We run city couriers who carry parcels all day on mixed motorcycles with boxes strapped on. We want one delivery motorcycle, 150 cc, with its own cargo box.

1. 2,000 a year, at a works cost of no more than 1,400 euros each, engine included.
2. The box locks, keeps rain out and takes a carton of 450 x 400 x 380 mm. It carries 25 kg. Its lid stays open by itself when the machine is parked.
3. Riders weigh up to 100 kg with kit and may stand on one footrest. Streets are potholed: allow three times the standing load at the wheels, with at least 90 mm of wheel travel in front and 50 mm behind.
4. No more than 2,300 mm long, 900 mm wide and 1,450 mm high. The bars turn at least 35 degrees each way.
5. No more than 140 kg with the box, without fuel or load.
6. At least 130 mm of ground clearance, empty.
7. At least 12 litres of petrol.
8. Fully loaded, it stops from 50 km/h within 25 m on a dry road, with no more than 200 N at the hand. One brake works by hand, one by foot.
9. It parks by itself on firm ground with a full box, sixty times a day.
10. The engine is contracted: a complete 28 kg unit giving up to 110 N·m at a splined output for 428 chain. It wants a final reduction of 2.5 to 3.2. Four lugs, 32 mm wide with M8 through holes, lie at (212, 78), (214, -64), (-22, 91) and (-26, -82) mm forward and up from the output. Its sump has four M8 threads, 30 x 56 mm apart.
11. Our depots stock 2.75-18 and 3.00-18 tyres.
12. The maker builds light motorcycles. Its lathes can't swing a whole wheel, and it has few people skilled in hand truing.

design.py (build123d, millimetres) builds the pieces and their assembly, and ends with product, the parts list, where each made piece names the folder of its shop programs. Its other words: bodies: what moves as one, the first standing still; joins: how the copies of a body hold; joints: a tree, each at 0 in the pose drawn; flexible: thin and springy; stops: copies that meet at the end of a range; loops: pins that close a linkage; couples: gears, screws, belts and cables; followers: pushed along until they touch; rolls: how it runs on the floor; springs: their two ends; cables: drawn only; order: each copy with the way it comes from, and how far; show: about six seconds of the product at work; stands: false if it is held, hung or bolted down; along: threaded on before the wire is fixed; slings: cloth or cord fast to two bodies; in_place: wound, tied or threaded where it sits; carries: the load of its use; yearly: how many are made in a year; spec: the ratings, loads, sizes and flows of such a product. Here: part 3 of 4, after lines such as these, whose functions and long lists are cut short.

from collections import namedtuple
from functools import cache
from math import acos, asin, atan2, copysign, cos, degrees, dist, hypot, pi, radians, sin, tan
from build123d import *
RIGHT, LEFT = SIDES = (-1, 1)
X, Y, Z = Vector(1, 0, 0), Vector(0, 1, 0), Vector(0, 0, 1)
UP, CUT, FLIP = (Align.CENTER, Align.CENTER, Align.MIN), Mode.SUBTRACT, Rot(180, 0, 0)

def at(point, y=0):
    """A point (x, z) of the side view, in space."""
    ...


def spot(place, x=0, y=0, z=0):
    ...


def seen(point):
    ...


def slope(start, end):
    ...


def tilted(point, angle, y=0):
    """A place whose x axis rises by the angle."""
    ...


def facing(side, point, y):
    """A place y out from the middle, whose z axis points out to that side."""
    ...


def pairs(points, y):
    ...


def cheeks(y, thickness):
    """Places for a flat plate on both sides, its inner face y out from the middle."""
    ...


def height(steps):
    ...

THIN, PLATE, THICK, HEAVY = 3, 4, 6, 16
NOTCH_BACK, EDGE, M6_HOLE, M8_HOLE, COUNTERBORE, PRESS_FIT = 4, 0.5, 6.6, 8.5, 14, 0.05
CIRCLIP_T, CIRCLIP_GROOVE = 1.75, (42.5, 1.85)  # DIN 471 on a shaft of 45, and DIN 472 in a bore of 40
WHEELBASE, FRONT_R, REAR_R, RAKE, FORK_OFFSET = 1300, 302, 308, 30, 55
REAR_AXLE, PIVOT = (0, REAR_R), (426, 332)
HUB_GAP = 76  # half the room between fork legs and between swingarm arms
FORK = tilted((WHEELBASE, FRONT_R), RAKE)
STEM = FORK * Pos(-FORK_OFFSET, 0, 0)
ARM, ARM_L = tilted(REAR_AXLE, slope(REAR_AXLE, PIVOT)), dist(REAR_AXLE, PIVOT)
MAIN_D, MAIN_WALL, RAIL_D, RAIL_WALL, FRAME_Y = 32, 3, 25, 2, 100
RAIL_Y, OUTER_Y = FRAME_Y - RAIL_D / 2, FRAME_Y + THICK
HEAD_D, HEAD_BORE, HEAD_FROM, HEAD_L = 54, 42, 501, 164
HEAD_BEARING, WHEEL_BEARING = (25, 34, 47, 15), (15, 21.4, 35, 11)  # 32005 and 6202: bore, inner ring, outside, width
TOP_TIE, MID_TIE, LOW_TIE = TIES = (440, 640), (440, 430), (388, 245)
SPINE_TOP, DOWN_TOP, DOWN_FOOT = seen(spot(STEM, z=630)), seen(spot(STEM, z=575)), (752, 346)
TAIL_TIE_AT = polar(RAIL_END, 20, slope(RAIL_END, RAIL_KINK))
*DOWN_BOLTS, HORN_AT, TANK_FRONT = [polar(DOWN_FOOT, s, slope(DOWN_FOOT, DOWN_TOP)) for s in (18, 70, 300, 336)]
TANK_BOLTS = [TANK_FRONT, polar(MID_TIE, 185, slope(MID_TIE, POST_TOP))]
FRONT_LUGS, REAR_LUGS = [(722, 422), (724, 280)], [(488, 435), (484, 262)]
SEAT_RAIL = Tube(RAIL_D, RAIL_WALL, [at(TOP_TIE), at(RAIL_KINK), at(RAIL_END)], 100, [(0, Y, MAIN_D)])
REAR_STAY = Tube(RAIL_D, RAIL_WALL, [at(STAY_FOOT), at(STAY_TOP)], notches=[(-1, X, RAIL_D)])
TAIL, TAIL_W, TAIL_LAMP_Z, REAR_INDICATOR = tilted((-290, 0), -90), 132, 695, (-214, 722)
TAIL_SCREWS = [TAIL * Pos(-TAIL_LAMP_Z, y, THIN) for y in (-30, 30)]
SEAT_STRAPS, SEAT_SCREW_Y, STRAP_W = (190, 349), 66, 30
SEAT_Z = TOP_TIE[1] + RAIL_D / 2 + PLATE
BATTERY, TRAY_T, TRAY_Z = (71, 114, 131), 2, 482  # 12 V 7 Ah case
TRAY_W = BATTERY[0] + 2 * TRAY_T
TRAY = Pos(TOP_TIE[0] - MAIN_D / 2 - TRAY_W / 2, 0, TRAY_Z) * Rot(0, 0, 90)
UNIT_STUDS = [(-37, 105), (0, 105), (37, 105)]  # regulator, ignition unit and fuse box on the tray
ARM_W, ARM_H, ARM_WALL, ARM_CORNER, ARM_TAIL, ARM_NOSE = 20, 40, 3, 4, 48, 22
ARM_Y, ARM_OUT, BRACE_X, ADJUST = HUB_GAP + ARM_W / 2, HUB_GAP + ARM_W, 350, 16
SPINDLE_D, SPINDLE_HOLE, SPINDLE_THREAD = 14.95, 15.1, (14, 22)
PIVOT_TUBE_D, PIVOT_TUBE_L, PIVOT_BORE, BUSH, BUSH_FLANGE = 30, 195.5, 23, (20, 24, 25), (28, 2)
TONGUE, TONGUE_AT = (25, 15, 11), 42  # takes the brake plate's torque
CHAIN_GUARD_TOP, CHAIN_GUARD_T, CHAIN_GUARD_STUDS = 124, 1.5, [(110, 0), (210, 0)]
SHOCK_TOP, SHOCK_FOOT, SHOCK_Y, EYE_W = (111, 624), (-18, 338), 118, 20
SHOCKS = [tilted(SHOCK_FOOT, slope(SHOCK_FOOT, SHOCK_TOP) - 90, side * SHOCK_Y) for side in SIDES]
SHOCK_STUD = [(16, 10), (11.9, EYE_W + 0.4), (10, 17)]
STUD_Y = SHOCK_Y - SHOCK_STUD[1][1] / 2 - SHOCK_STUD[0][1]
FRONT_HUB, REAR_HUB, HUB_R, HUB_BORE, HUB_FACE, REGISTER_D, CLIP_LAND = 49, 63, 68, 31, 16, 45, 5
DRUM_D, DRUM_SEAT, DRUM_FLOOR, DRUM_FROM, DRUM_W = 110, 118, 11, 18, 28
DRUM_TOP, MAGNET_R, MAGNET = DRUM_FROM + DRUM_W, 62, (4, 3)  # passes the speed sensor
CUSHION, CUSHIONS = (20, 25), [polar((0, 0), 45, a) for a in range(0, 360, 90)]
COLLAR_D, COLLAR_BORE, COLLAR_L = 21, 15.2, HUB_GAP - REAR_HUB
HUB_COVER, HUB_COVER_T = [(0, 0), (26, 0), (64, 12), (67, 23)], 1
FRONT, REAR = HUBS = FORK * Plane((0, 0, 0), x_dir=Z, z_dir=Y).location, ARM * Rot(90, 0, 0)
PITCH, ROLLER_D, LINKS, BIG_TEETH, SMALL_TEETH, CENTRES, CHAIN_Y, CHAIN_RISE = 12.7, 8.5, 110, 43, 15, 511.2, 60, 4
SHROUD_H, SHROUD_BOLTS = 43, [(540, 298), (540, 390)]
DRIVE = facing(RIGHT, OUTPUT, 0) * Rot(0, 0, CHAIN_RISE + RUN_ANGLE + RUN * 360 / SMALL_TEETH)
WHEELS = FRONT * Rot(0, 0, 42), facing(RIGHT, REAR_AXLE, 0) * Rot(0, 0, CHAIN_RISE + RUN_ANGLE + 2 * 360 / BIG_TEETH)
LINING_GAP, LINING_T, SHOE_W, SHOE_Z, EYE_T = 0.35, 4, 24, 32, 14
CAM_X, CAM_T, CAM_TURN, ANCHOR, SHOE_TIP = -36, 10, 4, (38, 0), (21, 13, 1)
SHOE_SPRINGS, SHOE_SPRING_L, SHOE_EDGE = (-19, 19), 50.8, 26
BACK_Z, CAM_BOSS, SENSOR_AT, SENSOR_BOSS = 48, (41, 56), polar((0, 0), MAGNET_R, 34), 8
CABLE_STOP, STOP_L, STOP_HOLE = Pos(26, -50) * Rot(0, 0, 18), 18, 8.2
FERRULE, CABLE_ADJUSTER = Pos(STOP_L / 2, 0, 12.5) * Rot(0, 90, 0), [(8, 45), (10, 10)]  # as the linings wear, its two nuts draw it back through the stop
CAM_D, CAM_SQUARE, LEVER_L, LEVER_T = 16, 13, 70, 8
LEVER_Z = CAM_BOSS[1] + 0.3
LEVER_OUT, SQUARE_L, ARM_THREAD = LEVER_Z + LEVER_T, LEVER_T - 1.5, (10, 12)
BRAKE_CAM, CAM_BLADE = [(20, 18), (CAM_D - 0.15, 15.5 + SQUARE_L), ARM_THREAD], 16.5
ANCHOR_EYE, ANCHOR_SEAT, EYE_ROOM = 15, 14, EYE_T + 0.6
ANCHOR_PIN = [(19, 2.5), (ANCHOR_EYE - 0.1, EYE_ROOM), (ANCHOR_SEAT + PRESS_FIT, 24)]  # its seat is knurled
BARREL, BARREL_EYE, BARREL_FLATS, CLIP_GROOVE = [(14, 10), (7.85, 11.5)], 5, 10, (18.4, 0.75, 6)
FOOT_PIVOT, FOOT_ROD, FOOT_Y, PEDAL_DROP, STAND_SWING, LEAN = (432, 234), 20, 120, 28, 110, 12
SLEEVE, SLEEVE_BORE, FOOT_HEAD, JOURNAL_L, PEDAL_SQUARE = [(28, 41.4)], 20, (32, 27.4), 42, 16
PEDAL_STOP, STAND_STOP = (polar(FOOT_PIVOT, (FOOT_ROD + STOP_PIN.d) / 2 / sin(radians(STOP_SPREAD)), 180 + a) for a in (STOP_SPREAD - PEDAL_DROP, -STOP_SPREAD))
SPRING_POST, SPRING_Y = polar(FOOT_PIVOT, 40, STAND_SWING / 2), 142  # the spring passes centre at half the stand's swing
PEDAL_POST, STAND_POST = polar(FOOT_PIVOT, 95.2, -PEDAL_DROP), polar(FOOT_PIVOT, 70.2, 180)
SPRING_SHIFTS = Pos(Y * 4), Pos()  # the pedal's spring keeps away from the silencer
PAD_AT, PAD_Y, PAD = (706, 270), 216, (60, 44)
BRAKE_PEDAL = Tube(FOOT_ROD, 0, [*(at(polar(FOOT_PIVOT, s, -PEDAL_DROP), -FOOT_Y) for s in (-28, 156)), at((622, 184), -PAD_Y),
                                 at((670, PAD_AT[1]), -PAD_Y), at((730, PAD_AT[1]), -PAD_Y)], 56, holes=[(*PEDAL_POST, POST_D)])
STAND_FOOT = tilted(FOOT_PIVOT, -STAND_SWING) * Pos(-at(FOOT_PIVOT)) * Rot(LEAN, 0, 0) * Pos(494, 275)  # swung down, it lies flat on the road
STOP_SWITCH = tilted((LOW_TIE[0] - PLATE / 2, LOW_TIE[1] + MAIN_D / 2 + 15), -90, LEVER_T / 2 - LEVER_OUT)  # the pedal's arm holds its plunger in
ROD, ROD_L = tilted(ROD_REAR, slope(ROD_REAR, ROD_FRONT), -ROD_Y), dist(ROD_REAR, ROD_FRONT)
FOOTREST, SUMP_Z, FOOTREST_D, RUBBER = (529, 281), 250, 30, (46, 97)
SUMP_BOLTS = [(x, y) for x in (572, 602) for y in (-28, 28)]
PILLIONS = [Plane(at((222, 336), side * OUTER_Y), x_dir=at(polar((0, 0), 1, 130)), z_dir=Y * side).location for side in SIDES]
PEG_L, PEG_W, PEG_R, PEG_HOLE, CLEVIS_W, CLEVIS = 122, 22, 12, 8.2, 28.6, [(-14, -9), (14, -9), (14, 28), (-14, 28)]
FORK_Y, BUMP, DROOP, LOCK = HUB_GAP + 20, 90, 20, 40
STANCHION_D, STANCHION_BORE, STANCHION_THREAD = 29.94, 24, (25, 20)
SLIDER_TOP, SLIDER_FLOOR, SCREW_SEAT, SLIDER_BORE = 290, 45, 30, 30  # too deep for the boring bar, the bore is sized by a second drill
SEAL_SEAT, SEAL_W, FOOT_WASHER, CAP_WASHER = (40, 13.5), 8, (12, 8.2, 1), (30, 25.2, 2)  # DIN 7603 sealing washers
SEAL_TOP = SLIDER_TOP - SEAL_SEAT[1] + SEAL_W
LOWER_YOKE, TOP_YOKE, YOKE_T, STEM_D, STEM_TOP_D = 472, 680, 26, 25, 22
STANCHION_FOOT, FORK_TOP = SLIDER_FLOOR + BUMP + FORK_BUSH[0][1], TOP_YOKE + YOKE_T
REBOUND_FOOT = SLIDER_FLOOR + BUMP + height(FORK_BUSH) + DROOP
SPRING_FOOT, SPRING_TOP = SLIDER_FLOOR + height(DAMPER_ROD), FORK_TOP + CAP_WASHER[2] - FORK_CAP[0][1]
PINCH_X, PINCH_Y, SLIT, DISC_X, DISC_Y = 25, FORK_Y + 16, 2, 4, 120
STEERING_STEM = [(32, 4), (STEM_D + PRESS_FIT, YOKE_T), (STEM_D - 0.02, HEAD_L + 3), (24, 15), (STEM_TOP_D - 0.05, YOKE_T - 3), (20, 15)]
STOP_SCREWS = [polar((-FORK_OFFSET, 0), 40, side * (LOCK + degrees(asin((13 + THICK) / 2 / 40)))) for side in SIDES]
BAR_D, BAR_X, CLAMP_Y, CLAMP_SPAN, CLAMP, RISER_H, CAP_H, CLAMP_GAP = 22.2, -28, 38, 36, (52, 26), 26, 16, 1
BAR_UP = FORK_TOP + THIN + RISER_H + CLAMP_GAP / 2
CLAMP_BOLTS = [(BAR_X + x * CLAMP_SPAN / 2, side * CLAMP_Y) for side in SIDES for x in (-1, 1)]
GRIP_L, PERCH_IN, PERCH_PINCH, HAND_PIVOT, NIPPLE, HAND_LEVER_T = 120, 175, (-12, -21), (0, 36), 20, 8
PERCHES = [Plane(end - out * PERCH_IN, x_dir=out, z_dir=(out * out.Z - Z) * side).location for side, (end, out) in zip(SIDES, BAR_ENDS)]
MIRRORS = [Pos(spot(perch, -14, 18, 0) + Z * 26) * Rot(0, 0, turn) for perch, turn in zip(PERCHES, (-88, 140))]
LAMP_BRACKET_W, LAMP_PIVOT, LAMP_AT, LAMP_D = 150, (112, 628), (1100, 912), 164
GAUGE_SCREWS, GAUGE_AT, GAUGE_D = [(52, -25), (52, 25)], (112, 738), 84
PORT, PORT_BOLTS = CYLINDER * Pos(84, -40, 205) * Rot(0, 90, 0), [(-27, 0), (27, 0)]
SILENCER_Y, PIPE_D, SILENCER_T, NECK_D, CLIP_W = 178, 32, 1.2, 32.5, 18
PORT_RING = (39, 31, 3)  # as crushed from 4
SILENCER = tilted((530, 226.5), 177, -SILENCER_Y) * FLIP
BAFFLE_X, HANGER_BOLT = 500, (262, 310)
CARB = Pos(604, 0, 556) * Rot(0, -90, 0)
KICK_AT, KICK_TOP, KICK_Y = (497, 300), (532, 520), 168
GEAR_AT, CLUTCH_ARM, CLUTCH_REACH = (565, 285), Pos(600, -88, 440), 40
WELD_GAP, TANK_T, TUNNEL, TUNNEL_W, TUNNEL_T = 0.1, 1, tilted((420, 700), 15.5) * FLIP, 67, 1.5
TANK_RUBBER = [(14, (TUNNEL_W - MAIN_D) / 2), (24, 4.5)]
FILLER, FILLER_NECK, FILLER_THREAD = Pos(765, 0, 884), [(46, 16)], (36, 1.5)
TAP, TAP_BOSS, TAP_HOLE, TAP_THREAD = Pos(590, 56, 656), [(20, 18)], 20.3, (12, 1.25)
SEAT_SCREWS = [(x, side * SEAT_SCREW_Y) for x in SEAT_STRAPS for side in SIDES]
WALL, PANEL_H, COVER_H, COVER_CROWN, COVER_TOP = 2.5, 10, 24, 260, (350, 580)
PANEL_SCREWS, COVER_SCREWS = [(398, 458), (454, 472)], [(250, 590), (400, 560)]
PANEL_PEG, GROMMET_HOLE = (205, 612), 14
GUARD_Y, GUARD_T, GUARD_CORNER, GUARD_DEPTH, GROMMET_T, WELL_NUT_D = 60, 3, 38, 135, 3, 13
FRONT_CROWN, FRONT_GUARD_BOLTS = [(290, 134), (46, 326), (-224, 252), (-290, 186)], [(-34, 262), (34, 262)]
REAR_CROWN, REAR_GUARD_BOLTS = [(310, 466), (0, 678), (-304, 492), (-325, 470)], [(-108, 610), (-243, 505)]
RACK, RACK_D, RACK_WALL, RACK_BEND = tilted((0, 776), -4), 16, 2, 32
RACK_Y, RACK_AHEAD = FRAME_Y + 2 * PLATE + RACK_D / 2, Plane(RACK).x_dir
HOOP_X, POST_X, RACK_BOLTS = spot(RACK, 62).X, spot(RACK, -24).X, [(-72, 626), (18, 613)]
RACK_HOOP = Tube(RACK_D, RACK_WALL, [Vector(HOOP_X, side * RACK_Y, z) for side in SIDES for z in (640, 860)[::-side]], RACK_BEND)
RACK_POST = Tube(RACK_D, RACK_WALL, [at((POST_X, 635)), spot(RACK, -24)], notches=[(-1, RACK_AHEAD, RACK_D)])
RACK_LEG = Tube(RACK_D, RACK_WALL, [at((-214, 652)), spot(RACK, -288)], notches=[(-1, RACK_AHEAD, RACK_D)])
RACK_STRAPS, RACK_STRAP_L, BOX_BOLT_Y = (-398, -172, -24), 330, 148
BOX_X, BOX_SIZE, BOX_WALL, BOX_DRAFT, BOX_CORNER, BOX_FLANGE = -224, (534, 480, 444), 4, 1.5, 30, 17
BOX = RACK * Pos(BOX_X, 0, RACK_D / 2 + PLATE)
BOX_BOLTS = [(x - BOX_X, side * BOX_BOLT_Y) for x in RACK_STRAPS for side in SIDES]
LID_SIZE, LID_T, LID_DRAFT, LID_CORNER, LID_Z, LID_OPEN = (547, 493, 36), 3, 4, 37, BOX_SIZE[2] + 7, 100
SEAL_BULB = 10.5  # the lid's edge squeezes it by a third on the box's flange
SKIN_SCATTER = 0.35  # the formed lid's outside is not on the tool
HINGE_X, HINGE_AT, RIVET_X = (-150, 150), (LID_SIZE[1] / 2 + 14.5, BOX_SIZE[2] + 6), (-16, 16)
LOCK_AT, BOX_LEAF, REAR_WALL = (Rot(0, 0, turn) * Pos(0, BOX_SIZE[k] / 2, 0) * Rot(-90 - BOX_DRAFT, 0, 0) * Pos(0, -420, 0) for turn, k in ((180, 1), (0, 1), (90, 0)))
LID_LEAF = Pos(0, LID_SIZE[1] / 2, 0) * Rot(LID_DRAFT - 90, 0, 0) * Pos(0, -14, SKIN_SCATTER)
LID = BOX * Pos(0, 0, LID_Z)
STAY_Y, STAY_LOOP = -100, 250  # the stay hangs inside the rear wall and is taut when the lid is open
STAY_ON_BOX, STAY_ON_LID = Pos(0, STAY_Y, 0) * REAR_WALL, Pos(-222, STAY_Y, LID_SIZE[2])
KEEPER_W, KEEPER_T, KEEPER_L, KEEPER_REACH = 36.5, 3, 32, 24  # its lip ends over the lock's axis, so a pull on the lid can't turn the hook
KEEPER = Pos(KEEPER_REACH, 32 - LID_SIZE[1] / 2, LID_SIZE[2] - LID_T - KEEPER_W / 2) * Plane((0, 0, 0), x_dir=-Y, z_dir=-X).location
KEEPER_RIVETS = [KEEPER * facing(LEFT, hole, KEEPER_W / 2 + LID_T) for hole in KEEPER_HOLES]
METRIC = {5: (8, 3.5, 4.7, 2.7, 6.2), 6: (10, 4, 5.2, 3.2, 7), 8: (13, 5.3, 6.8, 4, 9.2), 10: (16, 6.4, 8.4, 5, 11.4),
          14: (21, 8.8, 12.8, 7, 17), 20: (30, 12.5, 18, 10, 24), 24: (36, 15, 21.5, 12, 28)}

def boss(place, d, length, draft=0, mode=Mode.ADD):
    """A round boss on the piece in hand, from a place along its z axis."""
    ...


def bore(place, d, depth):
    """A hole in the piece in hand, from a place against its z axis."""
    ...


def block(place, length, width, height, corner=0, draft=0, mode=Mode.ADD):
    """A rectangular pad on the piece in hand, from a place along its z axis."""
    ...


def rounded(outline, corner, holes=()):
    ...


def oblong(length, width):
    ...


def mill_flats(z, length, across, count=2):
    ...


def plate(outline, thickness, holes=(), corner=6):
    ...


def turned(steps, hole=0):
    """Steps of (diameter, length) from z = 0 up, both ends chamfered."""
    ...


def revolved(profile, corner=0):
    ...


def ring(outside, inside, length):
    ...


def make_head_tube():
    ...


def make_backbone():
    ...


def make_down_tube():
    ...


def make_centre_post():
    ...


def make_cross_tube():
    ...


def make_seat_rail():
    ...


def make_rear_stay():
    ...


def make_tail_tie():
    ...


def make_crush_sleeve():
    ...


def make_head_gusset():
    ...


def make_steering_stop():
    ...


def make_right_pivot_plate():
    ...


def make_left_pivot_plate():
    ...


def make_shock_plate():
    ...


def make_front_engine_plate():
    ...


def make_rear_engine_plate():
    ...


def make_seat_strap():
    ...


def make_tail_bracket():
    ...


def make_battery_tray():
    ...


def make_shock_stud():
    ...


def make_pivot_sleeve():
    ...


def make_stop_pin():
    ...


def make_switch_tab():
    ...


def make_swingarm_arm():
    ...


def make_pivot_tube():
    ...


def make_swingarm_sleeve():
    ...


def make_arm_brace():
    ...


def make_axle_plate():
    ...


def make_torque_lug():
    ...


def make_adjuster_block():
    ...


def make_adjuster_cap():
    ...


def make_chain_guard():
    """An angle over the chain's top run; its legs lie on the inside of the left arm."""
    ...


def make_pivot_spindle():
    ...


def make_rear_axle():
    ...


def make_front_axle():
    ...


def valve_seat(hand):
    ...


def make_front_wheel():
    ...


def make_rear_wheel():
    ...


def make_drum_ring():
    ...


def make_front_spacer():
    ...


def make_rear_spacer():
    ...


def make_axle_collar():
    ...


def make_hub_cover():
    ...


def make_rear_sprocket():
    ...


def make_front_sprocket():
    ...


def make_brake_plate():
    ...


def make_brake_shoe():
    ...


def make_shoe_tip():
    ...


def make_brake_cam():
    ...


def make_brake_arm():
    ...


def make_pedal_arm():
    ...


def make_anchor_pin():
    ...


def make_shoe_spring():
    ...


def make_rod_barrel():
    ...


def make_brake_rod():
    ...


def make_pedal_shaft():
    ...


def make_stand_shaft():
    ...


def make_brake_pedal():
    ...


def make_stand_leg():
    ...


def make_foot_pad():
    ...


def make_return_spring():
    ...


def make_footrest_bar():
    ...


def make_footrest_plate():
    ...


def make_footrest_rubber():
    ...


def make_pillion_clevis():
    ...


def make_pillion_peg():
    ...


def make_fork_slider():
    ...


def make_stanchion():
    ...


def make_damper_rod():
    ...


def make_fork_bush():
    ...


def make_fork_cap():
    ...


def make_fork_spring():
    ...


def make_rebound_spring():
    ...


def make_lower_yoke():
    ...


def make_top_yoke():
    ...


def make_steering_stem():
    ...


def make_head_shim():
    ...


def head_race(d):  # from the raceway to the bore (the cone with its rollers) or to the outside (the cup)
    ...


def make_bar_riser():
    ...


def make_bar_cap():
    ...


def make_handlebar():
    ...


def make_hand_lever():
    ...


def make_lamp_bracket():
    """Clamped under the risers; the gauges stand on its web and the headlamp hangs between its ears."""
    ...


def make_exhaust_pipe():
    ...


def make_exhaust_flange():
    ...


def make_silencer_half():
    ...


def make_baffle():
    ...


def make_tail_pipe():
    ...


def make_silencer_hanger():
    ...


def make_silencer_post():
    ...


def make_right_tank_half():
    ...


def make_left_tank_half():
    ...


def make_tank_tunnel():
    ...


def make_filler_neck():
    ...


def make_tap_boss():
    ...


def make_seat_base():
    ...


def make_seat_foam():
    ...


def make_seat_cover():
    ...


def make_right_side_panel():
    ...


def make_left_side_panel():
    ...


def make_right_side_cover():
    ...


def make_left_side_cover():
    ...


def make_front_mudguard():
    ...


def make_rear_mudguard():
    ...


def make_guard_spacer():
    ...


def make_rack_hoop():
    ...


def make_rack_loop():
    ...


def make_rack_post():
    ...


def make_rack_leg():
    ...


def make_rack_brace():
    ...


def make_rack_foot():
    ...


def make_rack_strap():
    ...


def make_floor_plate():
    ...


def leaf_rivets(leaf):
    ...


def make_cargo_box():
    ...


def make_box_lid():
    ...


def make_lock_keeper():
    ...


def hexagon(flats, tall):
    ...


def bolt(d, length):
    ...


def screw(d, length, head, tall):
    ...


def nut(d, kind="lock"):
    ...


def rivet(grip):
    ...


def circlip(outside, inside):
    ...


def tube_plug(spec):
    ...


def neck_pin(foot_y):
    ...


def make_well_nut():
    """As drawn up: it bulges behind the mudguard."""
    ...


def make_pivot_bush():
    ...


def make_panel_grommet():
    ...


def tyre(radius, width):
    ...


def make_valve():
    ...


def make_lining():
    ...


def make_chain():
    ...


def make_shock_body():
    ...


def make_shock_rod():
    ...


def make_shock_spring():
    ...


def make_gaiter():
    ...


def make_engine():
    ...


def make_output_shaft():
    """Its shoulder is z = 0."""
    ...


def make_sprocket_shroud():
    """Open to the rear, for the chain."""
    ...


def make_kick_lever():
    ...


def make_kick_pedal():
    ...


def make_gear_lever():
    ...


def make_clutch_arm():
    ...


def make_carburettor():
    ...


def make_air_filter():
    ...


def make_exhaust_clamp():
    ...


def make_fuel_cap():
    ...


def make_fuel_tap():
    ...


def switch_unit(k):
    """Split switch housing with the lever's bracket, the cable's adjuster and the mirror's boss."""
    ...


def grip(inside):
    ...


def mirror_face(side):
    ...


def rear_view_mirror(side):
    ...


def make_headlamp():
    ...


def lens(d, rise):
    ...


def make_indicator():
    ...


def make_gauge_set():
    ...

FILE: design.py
def make_gauge_dial():
    with BuildPart() as piece:
        boss(Pos(), GAUGE_D - 6, 2)
        block(PolarLocations(32, 10, 60, 270).locations, 8, 1.5, 2.5)
        block(Rot(0, 0, 60) * Pos(10, 0), 32, 2, 3.5)
    return piece.part


def make_tail_lamp():
    with BuildPart() as piece:
        block(Pos(-10, 0) * FLIP, 80, 130, 58, 16, 6)
        fillet(piece.edges().group_by(Axis.Z)[0], 8)
        bore([Pos(0, y) for y in (-30, 30)], 6, 16)
    return piece.part


def make_round_reflector():
    return revolved([(0, -8), (2.5, -8), (2.5, 0), (6.5, 0), (6.5, 4), (28, 4), (28, 9), (25, 12), (0, 12)])


def make_horn():
    with BuildPart() as piece:
        boss(Pos(), 14, 24)
        add(Pos(-10, 0, 46) * Rot(0, 90, 0) * turned([(44, 6), (66, 8), (52, 6)]))
        bore(Pos(0, 0, 16), 6, 16)
    return piece.part


def make_stop_switch():
    with BuildPart() as piece:
        add(Pos(Z * -28) * turned([(16, 20), (10, 35)]))
        bore(Pos(Z * 27), 5.1, 14)
    return piece.part

def make_battery():
    with BuildPart() as piece:
        block(Pos(), BATTERY[1], BATTERY[0] - 0.6, BATTERY[2])
        chamfer(piece.edges(), 2)
        block([Pos(x, -12, BATTERY[2]) for x in (-45, 45)], 10, 10, 8)
    return piece.part


def make_battery_band():
    with BuildPart() as piece:
        block(Pos(), BATTERY[1] + 4, TRAY_W + 4, 20, 3)
        block(Pos(), BATTERY[1], TRAY_W, 20, mode=CUT)
    return piece.part


# Bought: box fittings
def make_lid_seal():
    with BuildPart() as piece:
        for grow, mode in ((4, Mode.ADD), (-10, CUT)):
            block(Pos(Z * -SEAL_BULB), LID_SIZE[0] + 2 * grow, LID_SIZE[1] + 2 * grow, SEAL_BULB + 5.5, LID_CORNER + grow, mode=mode)
        add(make_box_lid(), mode=CUT)
    return piece.part


def make_lid_stay():
    wall = [seen(spot(REAR_WALL, 0, down, -BOX_WALL - 1)) for down in (-10, STAY_LOOP)]
    x, top = STAY_ON_LID.position.X, LID_Z + LID_SIZE[2] - LID_T - 1
    with BuildPart() as piece:
        with BuildLine():
            path = FilletPolyline(*(at(point, STAY_Y) for point in (*wall, (x - 18, wall[1][1]), (x - 18, top), (x + 10, top))), radius=10)
        with BuildSketch(Plane(path @ 0, x_dir=Y, z_dir=path % 0)):
            Rectangle(20, 2)
        sweep()
        bore([STAY_ON_BOX, Pos(Z * LID_Z) * STAY_ON_LID], 4.2, 8)
    return piece.part


def hinge_leaf(seat, width, web, knuckles):
    with BuildPart() as piece:
        block(seat, 50, width, 2, 2)
        bore([seat * Pos(x, 0, 2) for x in RIVET_X], 4.2, 2)
        for x in knuckles:
            extrude(Plane.YZ.offset(x) * Pos(*HINGE_AT) * rounded(web, 0), 16)
            boss(Pos(x, *HINGE_AT) * Rot(0, 90, 0), 10, 16)
        pin = len(knuckles) > 1
        boss(Pos(-24, *HINGE_AT) * Rot(0, 90, 0), 4 if pin else 4.1, 48, mode=Mode.ADD if pin else CUT)
    return piece.part


def make_box_leaf():
    return hinge_leaf(BOX_LEAF, 24, [(-9.4, -20), (-8, -23), (2, -4), (-1, -3)], (-24.2, 8.2))

def make_lid_leaf():
    return hinge_leaf(Pos(0, 0, LID_Z) * LID_LEAF, 13, [(-14.5, 15), (-14.5, 12), (-2, 3), (0, 4.5)], (-8,))


def make_lock_barrel():
    with BuildPart() as piece:
        add(revolved([(6.05, 3), (11, 3), (12.5, 0), (9.5, 0), (9.5, -34.8), (6.05, -34.8)]))
        mill_flats(-35, 35, 16)
    return piece.part


def make_lock_plug():
    with BuildPart() as piece:
        boss(Pos(0, 0, -35), 12, 38)
        block(Pos(0, 0, -37.5), 8, 8, 3)
        block(Pos(0, 0, -10), 8, 2, 14, mode=CUT)
        bore(Pos(0, 0, -28), 5, 10)
    return piece.part


def make_lock_cam():
    """As the hook swings over the keeper's lip, its inner edge draws the lid down by 5."""
    hook = [(-8, 8), (-8, -6), (8, -22), (8, -30), (-13, -30), (-17.5, -32.5), (-16, -38), (4, -41), (18, -36), (18, -16), (8, 8)]
    with BuildPart() as piece:
        add(Pos(Z * -38) * plate(hook, 3, corner=2))
        block(Pos(Z * -38), 8.1, 8.1, 3, mode=CUT)
    return piece.part


# Places of the copies
LEGS = [FORK * Pos(0, side * FORK_Y, 0) * Rot(0, 0, 90 - 90 * side) for side in SIDES]
STUDS = pairs([SHOCK_TOP], STUD_Y) + pairs([SHOCK_FOOT], STUD_Y)
STUD_ENDS = [stud * Pos(0, 0, height(SHOCK_STUD[:2])) for stud in STUDS]

HEAD_SEATS = [STEM * Pos(Z * HEAD_FROM), STEM * Pos(Z * (HEAD_FROM + HEAD_L)) * FLIP]
WHEEL_SEATS = [hub * Pos(0, 0, z) for hub, depth in zip(HUBS, (FRONT_HUB, REAR_HUB)) for z in (HUB_FACE - WHEEL_BEARING[3], -depth)]
SPINDLES = [((WHEELBASE, FRONT_R), 2 * FORK_Y - HUB_GAP), (REAR_AXLE, ARM_OUT + THICK), (PIVOT, OUTER_Y)]
SPINDLE_ENDS = [facing(LEFT, point, 2.5 - half - SPINDLE_THREAD[1]) for point, half in SPINDLES]
ARM_ENDS = [ARM * Pos(-ARM_TAIL, side * ARM_Y, 0) * Rot(0, -90, 0) for side in SIDES]
BRAKE_ARMS = [*(hub * Pos(CAM_X, 0, LEVER_Z) for hub in HUBS), facing(LEFT, FOOT_PIVOT, -LEVER_OUT)]
SHAFT_ENDS = [facing(RIGHT, FOOT_PIVOT, -LEVER_OUT), DRIVE * FLIP * Pos(Z * (CHAIN_Y + THICK / 2))]
GUARD_STUDS = [ARM * facing(RIGHT, stud, -HUB_GAP) for stud in CHAIN_GUARD_STUDS]
SENSOR, BRAKE_STOP = FRONT * Pos(*SENSOR_AT, BACK_Z), FRONT * Pos(Z * BACK_Z) * CABLE_STOP * FERRULE
SHEATH_END = BRAKE_STOP * Pos(Z * (METRIC[8][3] + CABLE_ADJUSTER[1][1]))
BARRELS = [ROD * facing(LEFT, (x, 0), -BARREL_EYE) * Rot(0, 0, 90) for x in (0, ROD_L)]
SHOES = [hub * Pos(0, 0, SHOE_Z) * Rot(turn, 0, 0) * Pos(Z * 0.1) for hub in HUBS for turn in (0, 180)]
SHOE_HOOKS = [hub * facing(LEFT, (x, SHOE_Z), -SHOE_SPRING_L / 2) for hub in HUBS for x in SHOE_SPRINGS]
SPRUNG = list(zip(SIDES, SPRING_SHIFTS, (PEDAL_POST, STAND_POST)))
RETURNS = [shift * tilted(SPRING_POST, slope(SPRING_POST, post) - 90, side * SPRING_Y) * Pos(0, 0, 4) for side, shift, post in SPRUNG]
PEG_PIVOTS = [clevis * facing(LEFT, (0, THIN + PEG_R), 0) * FLIP for clevis in PILLIONS]
PINCHES = [FORK * place for z in (LOWER_YOKE, TOP_YOKE) for place in pairs([(PINCH_X, z + YOKE_T / 2)], PINCH_Y)]
WELL_NUTS = [FORK * place for place in pairs(FRONT_GUARD_BOLTS, GUARD_Y + GROMMET_T)] + pairs(REAR_GUARD_BOLTS, GUARD_Y + GROMMET_T)
GUARD_BOLTS = [FORK * place for place in pairs(FRONT_GUARD_BOLTS, FORK_Y + 6)] + pairs(REAR_GUARD_BOLTS[:1], FRAME_Y + PLATE)
INDICATORS = pairs([seen(spot(FORK, *at(LAMP_PIVOT)))], LAMP_BRACKET_W / 2) + [place * Rot(0, 0, 180) for place in pairs([REAR_INDICATOR], TAIL_W / 2)]
INDICATOR_LENS = Pos(14, 0, 92) * Rot(0, 90, 0)
GAUGES = [tilted(GAUGE_AT, 15, side * 46) for side in SIDES]
BOX_RIVETS = [BOX * place * Pos(0, 0, 2) for place in leaf_rivets(BOX_LEAF)] + [BOX * STAY_ON_BOX]
LID_RIVETS = [LID * place * Pos(0, 0, 2) for place in leaf_rivets(LID_LEAF)] + [LID * STAY_ON_LID * Pos(Z * SKIN_SCATTER)]
RAIL_ENDS, RACK_ENDS = ([Plane(at(seen(path[0]), side * y), z_dir=path[0] - path[1]).location for path in paths for side in SIDES] for y, *paths in
                        ((RAIL_Y, SEAT_RAIL.path[::-1], REAR_STAY.path), (RACK_Y, RACK_LEG.path, RACK_POST.path, RACK_HOOP.path)))
PANELS = pairs([(0, 0)], OUTER_Y)


def placed(piece, places, lift=0):
    return [place * Pos(0, 0, lift) * piece for place in places]


if __name__ == "__main__":
    unit_box = plate(oblong(32, 70), 22, [(0, 0, 5.5)], 4)
    units = [TRAY * facing(LEFT, hole, TRAY_W / 2) for hole in UNIT_STUDS]
    assembly = Compound(children=[
        HEAD_SEATS[0] * make_head_tube(),  # Head tube-1
        Location() * make_backbone(),  # Backbone-1
        Location() * make_down_tube(),  # Down tube-1
        Location() * make_centre_post(),  # Centre post-1
        *placed(make_crush_sleeve(), [Pos(at(hole)) for hole in DOWN_BOLTS + TANK_BOLTS]),  # Crush sleeve
        *placed(make_cross_tube(), [Pos(at(tie)) for tie in TIES]),  # Cross tube
        *placed(make_seat_rail(), [Pos(Y * side * RAIL_Y) for side in SIDES]),  # Seat rail
        *placed(make_rear_stay(), [Pos(Y * side * RAIL_Y) for side in SIDES]),  # Rear stay
        *placed(tube_plug(SEAT_RAIL), RAIL_ENDS),  # Rail plug
        Pos(at(TAIL_TIE_AT)) * make_tail_tie(),  # Tail tie-1
        *placed(make_head_gusset(), cheeks(MAIN_D / 2, THIN)),  # Head gusset
        STEM * facing(RIGHT, (HEAD_D / 2 + 11, HEAD_FROM + 15), -THICK / 2) * make_steering_stop(),  # Steering stop-1
        cheeks(FRAME_Y, THICK)[0] * make_right_pivot_plate(),  # Right pivot plate-1
        cheeks(FRAME_Y, THICK)[1] * make_left_pivot_plate(),  # Left pivot plate-1
        *placed(make_shock_plate(), cheeks(FRAME_Y, PLATE)),  # Shock plate
        *placed(make_front_engine_plate(), cheeks(MAIN_D / 2, PLATE)),  # Front engine plate
        *placed(make_rear_engine_plate(), cheeks(MAIN_D / 2, PLATE)),  # Rear engine plate
        *placed(make_seat_strap(), [Pos(x, 0, SEAT_Z - PLATE) for x in SEAT_STRAPS]),  # Seat strap
        TAIL * make_tail_bracket(),  # Tail bracket-1
        TRAY * make_battery_tray(),  # Battery tray-1
        *placed(make_shock_stud(), STUDS),  # Shock stud
        *placed(make_pivot_sleeve(), pairs([FOOT_PIVOT], OUTER_Y - height(SLEEVE))),  # Pivot sleeve
        *placed(make_pillion_clevis(), PILLIONS),  # Pillion clevis
        *placed(make_pillion_peg(), PEG_PIVOTS, -0.3),  # Pillion peg
        *placed(ring(16, 8.4, 0.5), PEG_PIVOTS, PEG_W / 2 - 0.3),  # Wave washer
        *placed(bolt(8, 40), PEG_PIVOTS, CLEVIS_W / 2),  # Peg bolt
        *placed(nut(8), [pivot * FLIP for pivot in PEG_PIVOTS], CLEVIS_W / 2),  # Peg nut

        *placed(make_swingarm_arm(), [ARM * Pos(Y * side * ARM_Y) * Rot(90 - 90 * side, 0, 0) for side in SIDES]),  # Swingarm arm
        facing(LEFT, PIVOT, -PIVOT_TUBE_L / 2) * make_pivot_tube(),  # Pivot tube-1
        ARM * Pos(X * BRACE_X) * make_arm_brace(),  # Arm brace-1
        *placed(make_axle_plate(), [ARM * place for place in cheeks(ARM_OUT, THICK)]),  # Axle plate
        ARM * facing(LEFT, (TONGUE_AT + 10, 0), -HUB_GAP) * make_torque_lug(),  # Torque lug-1
        *placed(make_pivot_bush(), pairs([PIVOT], PIVOT_TUBE_L / 2)),  # Pivot bush
        facing(LEFT, PIVOT, -FRAME_Y) * make_swingarm_sleeve(),  # Swingarm sleeve-1
        *placed(make_adjuster_block(), [ARM * Pos(Y * side * ARM_Y) for side in SIDES]),  # Adjuster block
        *placed(make_adjuster_cap(), ARM_ENDS),  # Adjuster cap
        *placed(bolt(6, 35), ARM_ENDS, PLATE),  # Adjuster bolt
        ARM * Pos(Z * CHAIN_GUARD_TOP) * FLIP * make_chain_guard(),  # Chain guard-1
        *placed(Cylinder(3, 12, align=UP), GUARD_STUDS),  # Guard stud
        *placed(nut(6), GUARD_STUDS, CHAIN_GUARD_T),  # Guard nut
        SPINDLE_ENDS[0] * make_front_axle(),  # Front axle-1
        SPINDLE_ENDS[1] * make_rear_axle(),  # Rear axle-1
        SPINDLE_ENDS[2] * make_pivot_spindle(),  # Pivot spindle-1
        *placed(nut(14), [place for point, half in SPINDLES for place in pairs([point], half)]),  # Axle nut
        *placed(make_shock_body(), SHOCKS),  # Shock body
        *placed(make_shock_rod(), SHOCKS),  # Shock rod
        *placed(make_shock_spring(), SHOCKS),  # Shock spring
        *placed(ring(20, 10.5, 2), STUD_ENDS),  # Washer
        *placed(nut(10), STUD_ENDS, 2),  # Stud nut
        *placed(ring(28, 15, 2.5), SHAFT_ENDS),  # Shaft washer
        *placed(nut(14), SHAFT_ENDS, 2.5),  # Shaft nut

        WHEELS[0] * make_front_wheel(),  # Front wheel-1
        WHEELS[1] * make_rear_wheel(),  # Rear wheel-1
        WHEELS[0] * tyre(FRONT_R, 72),  # Front tyre-1
        WHEELS[1] * tyre(REAR_R, 80),  # Rear tyre-1
        *placed(make_valve(), [WHEELS[0] * valve_seat(1), WHEELS[1] * valve_seat(-1)]),  # Tyre valve
        *placed(make_drum_ring(), WHEELS, DRUM_FROM),  # Drum ring
        WHEELS[0] * Pos(MAGNET_R, 0, DRUM_TOP) * FLIP * turned([MAGNET]),  # Wheel magnet-1
        *placed(ring(*WHEEL_BEARING[1::-1], WHEEL_BEARING[3]), WHEEL_SEATS),  # Wheel bearing inner
        *placed(ring(*WHEEL_BEARING[2:0:-1], WHEEL_BEARING[3]), WHEEL_SEATS),  # Wheel bearing outer
        WHEEL_SEATS[1] * Pos(Z * WHEEL_BEARING[3]) * make_front_spacer(),  # Front spacer-1
        WHEEL_SEATS[3] * Pos(Z * WHEEL_BEARING[3]) * make_rear_spacer(),  # Rear spacer-1
        *placed(make_axle_collar(), [FRONT * Pos(Z * (COLLAR_L + HUB_COVER_T)), FRONT, REAR], -HUB_GAP),  # Axle collar
        FRONT * Pos(Z * (-FRONT_HUB - COLLAR_L)) * make_hub_cover(),  # Hub cover-1
        *placed(ring(CUSHION[0] + PRESS_FIT, 8, CUSHION[1]), [WHEELS[1] * Pos(*hole, THICK - REAR_HUB) for hole in CUSHIONS]),  # Drive cushion
        WHEELS[1] * Pos(Z * -REAR_HUB) * make_rear_sprocket(),  # Rear sprocket-1
        WHEELS[1] * FLIP * Pos(Z * (REAR_HUB + 0.35)) * circlip(52, CIRCLIP_GROOVE[0]),  # Sprocket clip-1
        *placed(bolt(8, 25), [WHEELS[1] * Pos(*hole, -REAR_HUB) * FLIP for hole in CUSHIONS]),  # Sprocket bolt
        DRIVE * FLIP * Pos(Z * (CHAIN_Y - THICK / 2)) * make_front_sprocket(),  # Front sprocket-1
        facing(LEFT, (0, 0), 48) * make_sprocket_shroud(),  # Sprocket shroud-1
        *placed(bolt(6, 55), [facing(LEFT, hole, 48 + SHROUD_H) for hole in SHROUD_BOLTS]),  # Shroud bolt
        facing(RIGHT, REAR_AXLE, -CHAIN_Y) * Rot(0, 0, CHAIN_RISE) * make_chain(),  # Chain-1

        *placed(make_brake_plate(), HUBS, BACK_Z),  # Brake plate
        *placed(make_brake_shoe(), SHOES),  # Brake shoe
        *placed(make_lining(), SHOES),  # Lining
        *placed(make_shoe_tip(), [shoe * facing(LEFT, (CAM_X, 0), CAM_T / 2) for shoe in SHOES]),  # Shoe tip
        *placed(make_shoe_spring(), SHOE_HOOKS),  # Shoe spring
        *placed(make_anchor_pin(), [hub * Pos(*ANCHOR) for hub in HUBS], SHOE_Z - EYE_ROOM / 2 - ANCHOR_PIN[0][1]),  # Anchor pin
        *placed(make_brake_cam(), BRAKE_ARMS[:2], SQUARE_L - height(BRAKE_CAM[:2])),  # Brake cam
        *placed(make_brake_arm(), BRAKE_ARMS[:2]),  # Brake arm
        BRAKE_ARMS[2] * make_pedal_arm(),  # Pedal arm-1

        *placed(nut(10, "plain"), BRAKE_ARMS, LEVER_T),  # Arm nut
        SENSOR * turned([(8, 20)]),  # Speed sensor-1
        SENSOR * Pos(Z * SENSOR_BOSS) * nut(8, "thin"),  # Sensor nut-1
        SHEATH_END * Pos(Z * -height(CABLE_ADJUSTER)) * turned(CABLE_ADJUSTER, 3),  # Cable adjuster-1
        *placed(nut(8, "thin"), [BRAKE_STOP, BRAKE_STOP * Pos(Z * -STOP_L) * FLIP]),  # Cable nut
        STOP_SWITCH * make_switch_tab(),  # Switch tab-1
        STOP_SWITCH * make_stop_switch(),  # Stop switch-1
        STOP_SWITCH * Pos(Z * 16) * turned([(5, 17)]),  # Switch plunger-1
        *placed(nut(10, "thin"), [STOP_SWITCH * FLIP, STOP_SWITCH * Pos(Z * PLATE)]),  # Switch nut
        *placed(make_rod_barrel(), BARRELS),  # Rod barrel
        *placed(ring(12, 6, 0.7), BARRELS, CLIP_GROOVE[0]),  # Barrel clip
        ROD * make_brake_rod(),  # Brake rod-1
        *placed(nut(6, "plain"), [ROD * tilted((0, 0), 90), ROD * tilted((ROD_L, 0), -90)], BARREL_FLATS / 2),  # Rod nut
        facing(LEFT, FOOT_PIVOT, -FOOT_Y - FOOT_HEAD[1] / 2) * make_pedal_shaft(),  # Pedal shaft-1
        Location() * make_brake_pedal(),  # Brake pedal-1
        facing(RIGHT, FOOT_PIVOT, -FOOT_Y - FOOT_HEAD[1] / 2) * make_stand_shaft(),  # Stand shaft-1
        Location() * make_stand_leg(),  # Stand leg-1

        *placed(make_foot_pad(), [Pos(at(PAD_AT, BRAKE_PEDAL.path[-1].Y) + Z * FOOT_ROD / 2), STAND_FOOT * Rot(0, 0, 90)]),  # Foot pad
        *placed(make_stop_pin(), [facing(RIGHT, PEDAL_STOP, FRAME_Y), facing(LEFT, STAND_STOP, FRAME_Y)]),  # Stop pin
        *placed(neck_pin(FRAME_Y), [shift * facing(side, SPRING_POST, FRAME_Y) for side, shift, _ in SPRUNG]),  # Long neck pin
        *placed(neck_pin(FOOT_Y - FOOT_ROD / 2), [shift * facing(side, post, FOOT_Y) for side, shift, post in SPRUNG], -FOOT_ROD / 2),  # Short neck pin
        *placed(make_return_spring(), RETURNS),  # Return spring
        Location() * make_footrest_bar(),  # Footrest bar-1
        Pos(Z * (SUMP_Z - HEAVY)) * make_footrest_plate(),  # Footrest plate-1
        *placed(make_footrest_rubber(), pairs([FOOTREST], 217)),  # Footrest rubber
        *placed(bolt(8, 30), [Pos(*hole, SUMP_Z - HEAVY) * FLIP for hole in SUMP_BOLTS]),  # Footrest bolt

        *placed(head_race(HEAD_BEARING[0]), HEAD_SEATS),  # Head bearing inner
        *placed(head_race(HEAD_BEARING[2]), HEAD_SEATS),  # Head bearing outer
        STEM * Pos(Z * (LOWER_YOKE - STEERING_STEM[0][1])) * make_steering_stem(),  # Steering stem-1
        *placed(make_head_shim(), [STEM * Pos(Z * z) for z in (LOWER_YOKE + YOKE_T, HEAD_FROM + HEAD_L)]),  # Head shim
        STEM * Pos(Z * (TOP_YOKE - METRIC[24][3])) * nut(24, "thin"),  # Adjusting nut-1
        STEM * Pos(Z * FORK_TOP) * nut(20, "thin"),  # Stem nut-1
        FORK * Pos(Z * (LOWER_YOKE + YOKE_T / 2)) * make_lower_yoke(),  # Lower yoke-1
        FORK * Pos(Z * (TOP_YOKE + YOKE_T / 2)) * make_top_yoke(),  # Top yoke-1
        *placed(screw(8, 30, 13, 8), PINCHES),  # Pinch screw
        *placed(screw(8, 16, 13, 8), [FORK * Pos(*hole, LOWER_YOKE + YOKE_T) for hole in STOP_SCREWS]),  # Stop screw
        *placed(make_stanchion(), LEGS, STANCHION_FOOT),  # Stanchion
        *placed(make_fork_bush(), LEGS, SLIDER_FLOOR + BUMP),  # Fork bush
        *placed(make_fork_cap(), LEGS, SPRING_TOP),  # Fork cap
        *placed(ring(*CAP_WASHER), LEGS, FORK_TOP),  # Cap washer
        *placed(make_fork_spring(), LEGS, SPRING_FOOT),  # Fork spring
        *placed(make_rebound_spring(), LEGS, REBOUND_FOOT),  # Rebound spring
        *placed(make_damper_rod(), LEGS, SLIDER_FLOOR),  # Damper rod
        *placed(make_fork_slider(), LEGS),  # Fork slider
        *placed(screw(8, 30, 13, 8), [leg * FLIP for leg in LEGS], FOOT_WASHER[2] - SCREW_SEAT),  # Damper screw
        *placed(ring(*FOOT_WASHER), LEGS, SCREW_SEAT - FOOT_WASHER[2]),  # Foot washer
        *placed(ring(SEAL_SEAT[0] + 0.3, STANCHION_D, SEAL_W), LEGS, SEAL_TOP - SEAL_W),  # Fork seal
        *placed(circlip(CIRCLIP_GROOVE[0], 35), LEGS, SEAL_TOP),  # Seal clip
        *placed(make_gaiter(), LEGS, SLIDER_TOP),  # Gaiter
        FORK * make_front_mudguard(),  # Front mudguard-1
        Location() * make_rear_mudguard(),  # Rear mudguard-1
        *placed(make_well_nut(), WELL_NUTS),  # Well nut
        *placed(bolt(6, 55), GUARD_BOLTS),  # Mudguard bolt
        *placed(make_guard_spacer(), pairs(REAR_GUARD_BOLTS[:1], GUARD_Y + GROMMET_T)),  # Guard spacer
        *placed(bolt(6, 16), pairs(REAR_GUARD_BOLTS[1:], TAIL_W / 2) + TAIL_SCREWS),  # Tail bolt

        FORK * Pos(Z * (FORK_TOP + THIN)) * FLIP * make_lamp_bracket(),  # Lamp bracket-1
        *placed(make_bar_riser(), [FORK * facing(LEFT, (BAR_X, BAR_UP - CLAMP_GAP / 2), side * CLAMP_Y) for side in SIDES]),  # Bar riser
        *placed(make_bar_cap(), [FORK * facing(RIGHT, (BAR_X, BAR_UP + CLAMP_GAP / 2), -side * CLAMP_Y) for side in SIDES]),  # Bar cap
        *placed(screw(8, 65, 13, 8), [FORK * Pos(*hole, BAR_UP + CLAMP_GAP / 2 + CAP_H) for hole in CLAMP_BOLTS]),  # Clamp screw
        Location() * make_handlebar(),  # Handlebar-1
        PERCHES[0] * switch_unit(0),  # Right switch-1
        PERCHES[1] * switch_unit(1),  # Left switch-1
        PERCHES[0] * tilted((PERCH_IN - GRIP_L, 0), -90) * grip(BAR_D + 0.3),  # Twist grip-1
        PERCHES[1] * tilted((PERCH_IN - GRIP_L, 0), -90) * grip(BAR_D - 0.4),  # Left grip-1
        *placed(make_hand_lever(), PERCHES),  # Hand lever
        *placed(bolt(6, 30), [perch * Pos(*HAND_PIVOT) * Rot(turn, 0, 0) for perch, turn in zip(PERCHES, (0, 180))], 9),  # Lever bolt
        *placed(nut(6), [perch * Pos(*HAND_PIVOT) * Rot(turn, 0, 0) for perch, turn in zip(PERCHES, (180, 0))], 9),  # Lever nut
        *placed(bolt(6, 16), [perch * Pos(*PERCH_PINCH) for perch in PERCHES], 9),  # Switch bolt
        MIRRORS[0] * rear_view_mirror(RIGHT),  # Right mirror-1
        MIRRORS[1] * rear_view_mirror(LEFT),  # Left mirror-1
        *placed(plate(oblong(127, 80), 1.5, corner=34), [stem * mirror_face(side) for stem, side in zip(MIRRORS, SIDES)]),  # Mirror glass
        FORK * make_gauge_set(),  # Gauge set-1
        *placed(make_gauge_dial(), [FORK * gauge * Rot(0, 0, 180) for gauge in GAUGES], 74),  # Gauge dial
        *placed(bolt(6, 16), [FORK * Pos(*hole, FORK_TOP) * FLIP for hole in GAUGE_SCREWS]),  # Gauge bolt
        tilted(LAMP_AT, -90) * make_headlamp(),  # Headlamp-1
        tilted(LAMP_AT, -90) * Pos(Z * 48) * lens(LAMP_D - 12, 12),  # Headlamp lens-1
        *placed(make_indicator(), INDICATORS),  # Indicator
        *placed(lens(60, 20), [place * INDICATOR_LENS for place in INDICATORS]),  # Indicator lens
        *placed(nut(8), [place * FLIP for place in INDICATORS[2:]], THIN),  # Indicator nut
        TAIL * Pos(X * -TAIL_LAMP_Z) * make_tail_lamp(),  # Tail lamp-1
        *placed(make_round_reflector(), [FORK * place for place in pairs([(DISC_X, LOWER_YOKE + YOKE_T / 2)], DISC_Y)]),  # Round reflector
        *placed(plate(oblong(90, 34), 7, corner=10),
                [leg * facing(LEFT, (0, 207), 25) * Rot(0, 0, 90) for leg in LEGS] + pairs([(-22, 571)], FRAME_Y + PLATE)),  # Side reflector
        facing(LEFT, HORN_AT, MAIN_D / 2) * Rot(0, 0, -slope(DOWN_FOOT, DOWN_TOP)) * make_horn(),  # Horn-1
        facing(RIGHT, HORN_AT, MAIN_D / 2) * bolt(6, 45),  # Horn bolt-1
        TRAY * Pos(Z * TRAY_T) * make_battery(),  # Battery-1
        TRAY * Pos(Z * 40) * make_battery_band(),  # Battery band-1
        units[0] * unit_box,  # Regulator-1
        units[1] * unit_box,  # Ignition unit-1
        units[2] * unit_box,  # Fuse box-1
        *placed(Cylinder(2.5, 30, align=UP), units),  # Unit stud
        *placed(nut(5), units, 22),  # Unit nut

        Location() * make_engine(),  # Engine-1
        DRIVE * FLIP * Pos(Z * (CHAIN_Y - THICK / 2)) * make_output_shaft(),  # Output shaft-1
        Location() * make_kick_lever(),  # Kick lever-1
        Pos(at(KICK_TOP, -KICK_Y)) * Rot(0, 0, -20) * make_kick_pedal(),  # Kick pedal-1
        Location() * make_gear_lever(),  # Gear lever-1
        CLUTCH_ARM * make_clutch_arm(),  # Clutch arm-1
        *placed(bolt(8, 55), [facing(RIGHT, hole, MAIN_D / 2 + PLATE) for hole in DOWN_BOLTS + FRONT_LUGS + REAR_LUGS]),  # Engine bolt
        *placed(nut(8), [facing(LEFT, hole, MAIN_D / 2 + PLATE) for hole in DOWN_BOLTS + FRONT_LUGS + REAR_LUGS]),  # Engine nut
        CARB * make_carburettor(),  # Carburettor-1
        CARB * Pos(Z * 62) * make_air_filter(),  # Air filter-1
        Location() * make_exhaust_pipe(),  # Exhaust pipe-1
        PORT * FLIP * ring(*PORT_RING),  # Port ring-1
        PORT * make_exhaust_flange(),  # Exhaust flange-1
        *placed(bolt(6, 20), [PORT * Pos(*hole, PLATE) for hole in PORT_BOLTS]),  # Flange bolt
        *placed(make_silencer_half(), [SILENCER * Rot(turn, 0, 0) for turn in (90, -90)]),  # Silencer half
        SILENCER * tilted((BAFFLE_X, 0), -90) * make_baffle(),  # Baffle-1
        SILENCER * tilted((2, 0), -90) * Rot(0, 0, 180) * make_exhaust_clamp(),  # Exhaust clamp-1
        SILENCER * make_tail_pipe(),  # Tail pipe-1
        SILENCER * facing(RIGHT, (0, 0), -PLATE / 2) * make_silencer_hanger(),  # Silencer hanger-1
        facing(RIGHT, HANGER_BOLT, OUTER_Y) * make_silencer_post(),  # Silencer post-1
        facing(RIGHT, HANGER_BOLT, SILENCER_Y + PLATE / 2) * bolt(8, 16),  # Hanger bolt-1

        Pos(Y * -WELD_GAP) * make_right_tank_half(),  # Right tank half-1
        Pos(Y * WELD_GAP) * make_left_tank_half(),  # Left tank half-1
        TUNNEL * make_tank_tunnel(),  # Tank tunnel-1
        FILLER * make_filler_neck(),  # Filler neck-1
        FILLER * Pos(Z * height(FILLER_NECK)) * make_fuel_cap(),  # Fuel cap-1
        TAP * make_tap_boss(),  # Tap boss-1
        TAP * FLIP * make_fuel_tap(),  # Fuel tap-1
        *placed(turned([(TANK_RUBBER[0][0] + 0.6, TANK_RUBBER[0][1]), TANK_RUBBER[1]], 8.2), pairs(TANK_BOLTS, MAIN_D / 2)),  # Tank rubber
        *placed(bolt(8, 90), [facing(RIGHT, hole, MAIN_D / 2) for hole in TANK_BOLTS], height(TANK_RUBBER)),  # Tank bolt
        *placed(nut(8), [facing(LEFT, hole, MAIN_D / 2) for hole in TANK_BOLTS], height(TANK_RUBBER)),  # Tank nut
        Pos(Z * SEAT_Z) * make_seat_base(),  # Seat base-1
        Pos(Z * SEAT_Z) * make_seat_foam(),  # Seat foam-1
        Pos(Z * SEAT_Z) * make_seat_cover(),  # Seat cover-1
        *placed(revolved([(3, 0), (3.5, 0), (3.5, -10), (3, -10)]), [Pos(*hole, SEAT_Z + 14) for hole in SEAT_SCREWS]),  # Seat insert
        *placed(screw(6, 16, 10, 6), [Pos(*hole, SEAT_Z - PLATE) * FLIP for hole in SEAT_SCREWS]),  # Seat screw
        *placed(make_panel_grommet(), pairs([PANEL_PEG], FRAME_Y + PLATE / 2)),  # Panel grommet

        PANELS[0] * make_right_side_panel(),  # Right side panel-1
        PANELS[1] * make_left_side_panel(),  # Left side panel-1
        PANELS[0] * Pos(Z * PANEL_H) * make_right_side_cover(),  # Right side cover-1
        PANELS[1] * Pos(Z * PANEL_H) * make_left_side_cover(),  # Left side cover-1
        *placed(screw(4.2, 13, 8, 3.5), [place * FLIP for place in pairs(COVER_SCREWS, OUTER_Y + PANEL_H - WALL)]),  # Cover screw
        *placed(screw(5, 16, 9.5, 3.7), pairs(PANEL_SCREWS, OUTER_Y + PANEL_H)),  # Panel screw

        Location() * make_rack_hoop(),  # Rack hoop-1
        Location() * make_rack_loop(),  # Rack loop-1
        *placed(make_rack_post(), [Pos(Y * side * RACK_Y) for side in SIDES]),  # Rack post
        *placed(make_rack_leg(), [Pos(Y * side * RACK_Y) for side in SIDES]),  # Rack leg
        *placed(make_rack_brace(), [Pos(Y * side * RACK_Y) for side in SIDES]),  # Rack brace
        *placed(tube_plug(RACK_LEG), RACK_ENDS),  # Rack plug
        *placed(make_rack_foot(), cheeks(FRAME_Y + PLATE, PLATE)),  # Rack foot
        *placed(make_rack_strap(), [RACK * Pos(x, 0, RACK_D / 2) for x in RACK_STRAPS]),  # Rack strap
        *placed(bolt(8, 20), pairs(RACK_BOLTS, FRAME_Y + 2 * PLATE)),  # Rack bolt
        *placed(nut(8), [place * FLIP for place in pairs(RACK_BOLTS, FRAME_Y)]),  # Rack nut
        BOX * make_cargo_box(),  # Cargo box-1

        *placed(make_floor_plate(), [BOX * Pos(x - BOX_X, 0, BOX_WALL) for x in RACK_STRAPS]),  # Floor plate
        *placed(bolt(8, 25), [BOX * Pos(*hole, BOX_WALL + 2) for hole in BOX_BOLTS]),  # Box bolt
        *placed(nut(8), [BOX * Pos(*hole, -PLATE) * FLIP for hole in BOX_BOLTS]),  # Box nut
        LID * make_box_lid(),  # Box lid-1
        LID * make_lid_seal(),  # Lid seal-1
        BOX * make_lid_stay(),  # Lid stay-1
        LID * KEEPER * make_lock_keeper(),  # Lock keeper-1
        *placed(make_box_leaf(), [BOX * Pos(X * x) for x in HINGE_X]),  # Box leaf
        *placed(make_lid_leaf(), [BOX * Pos(X * x) for x in HINGE_X]),  # Lid leaf
        *placed(rivet(BOX_WALL + 2), BOX_RIVETS),  # Box rivet
        *placed(rivet(LID_T + 2 + SKIN_SCATTER), LID_RIVETS),  # Lid rivet
        *placed(rivet(LID_T + KEEPER_T + SKIN_SCATTER), [LID * place for place in KEEPER_RIVETS], SKIN_SCATTER),  # Keeper rivet
        BOX * LOCK_AT * make_lock_barrel(),  # Lock barrel-1
        BOX * LOCK_AT * Pos(Z * -2 * BOX_WALL) * (hexagon(23, BOX_WALL) - Cylinder(9.5, 20)),  # Lock nut-1
        BOX * LOCK_AT * make_lock_plug(),  # Lock plug-1
        BOX * LOCK_AT * make_lock_cam(),  # Lock cam-1
        BOX * LOCK_AT * Pos(Z * -38) * FLIP * screw(5, 8, 9.5, 3.7),  # Cam screw-1
    ])


def nth(numbers, *names):
    return [f"{name}-{n}" for name in names for n in ([numbers] if isinstance(numbers, int) else numbers)]


def made(material, finish, *names, **more):
    return {name: {"folder": name.lower().replace(" ", "_"), "material": material, "finish": finish, **more} for name in names}


def bought(what, finish, material, grams, *threads):
    return {"bought": what, "finish": finish, "material": material, "grams": grams, "threads": list(threads)}


def thread(place, d, pitch, length, male=False):
    return {"male": male, "d": d, "pitch": pitch, "from": place.position, "to": spot(place, z=-length)}


def joined(how, *rows):
    """The first copy of each row is joined to all the others."""
    return [[first, other, how] for first, *others in rows for other in others]


def hinge(name, on, place, limits=None, **more):
    return {"name": name, "type": "hinge", "on": on, "moves": name, "at": place.position, "axis": Plane(place).z_dir,
            **({"range": limits} if limits else {}), **more}


def slide(*joint):
    return {**hinge(*joint), "type": "slide"}


def put(way, travel, *copies):
    return [{"put": [copy] if isinstance(copy, str) else copy, "from": way.normalized(), "travel": travel} for copy in copies]


def put_sides(travel, *names, numbers=(1, 2)):
    """Right and left copies, each from its own side."""
    return [step for name in names for side, n in zip(SIDES, numbers) for step in put(Y * side, travel, f"{name}-{n}")]


def put_along(name, places, travel, first=1):
    return [step for n, place in enumerate(places, first) for step in put(Plane(place).z_dir, travel, f"{name}-{n}")]


def group(name, *steps):
    return {"group": name, "steps": list(steps)}
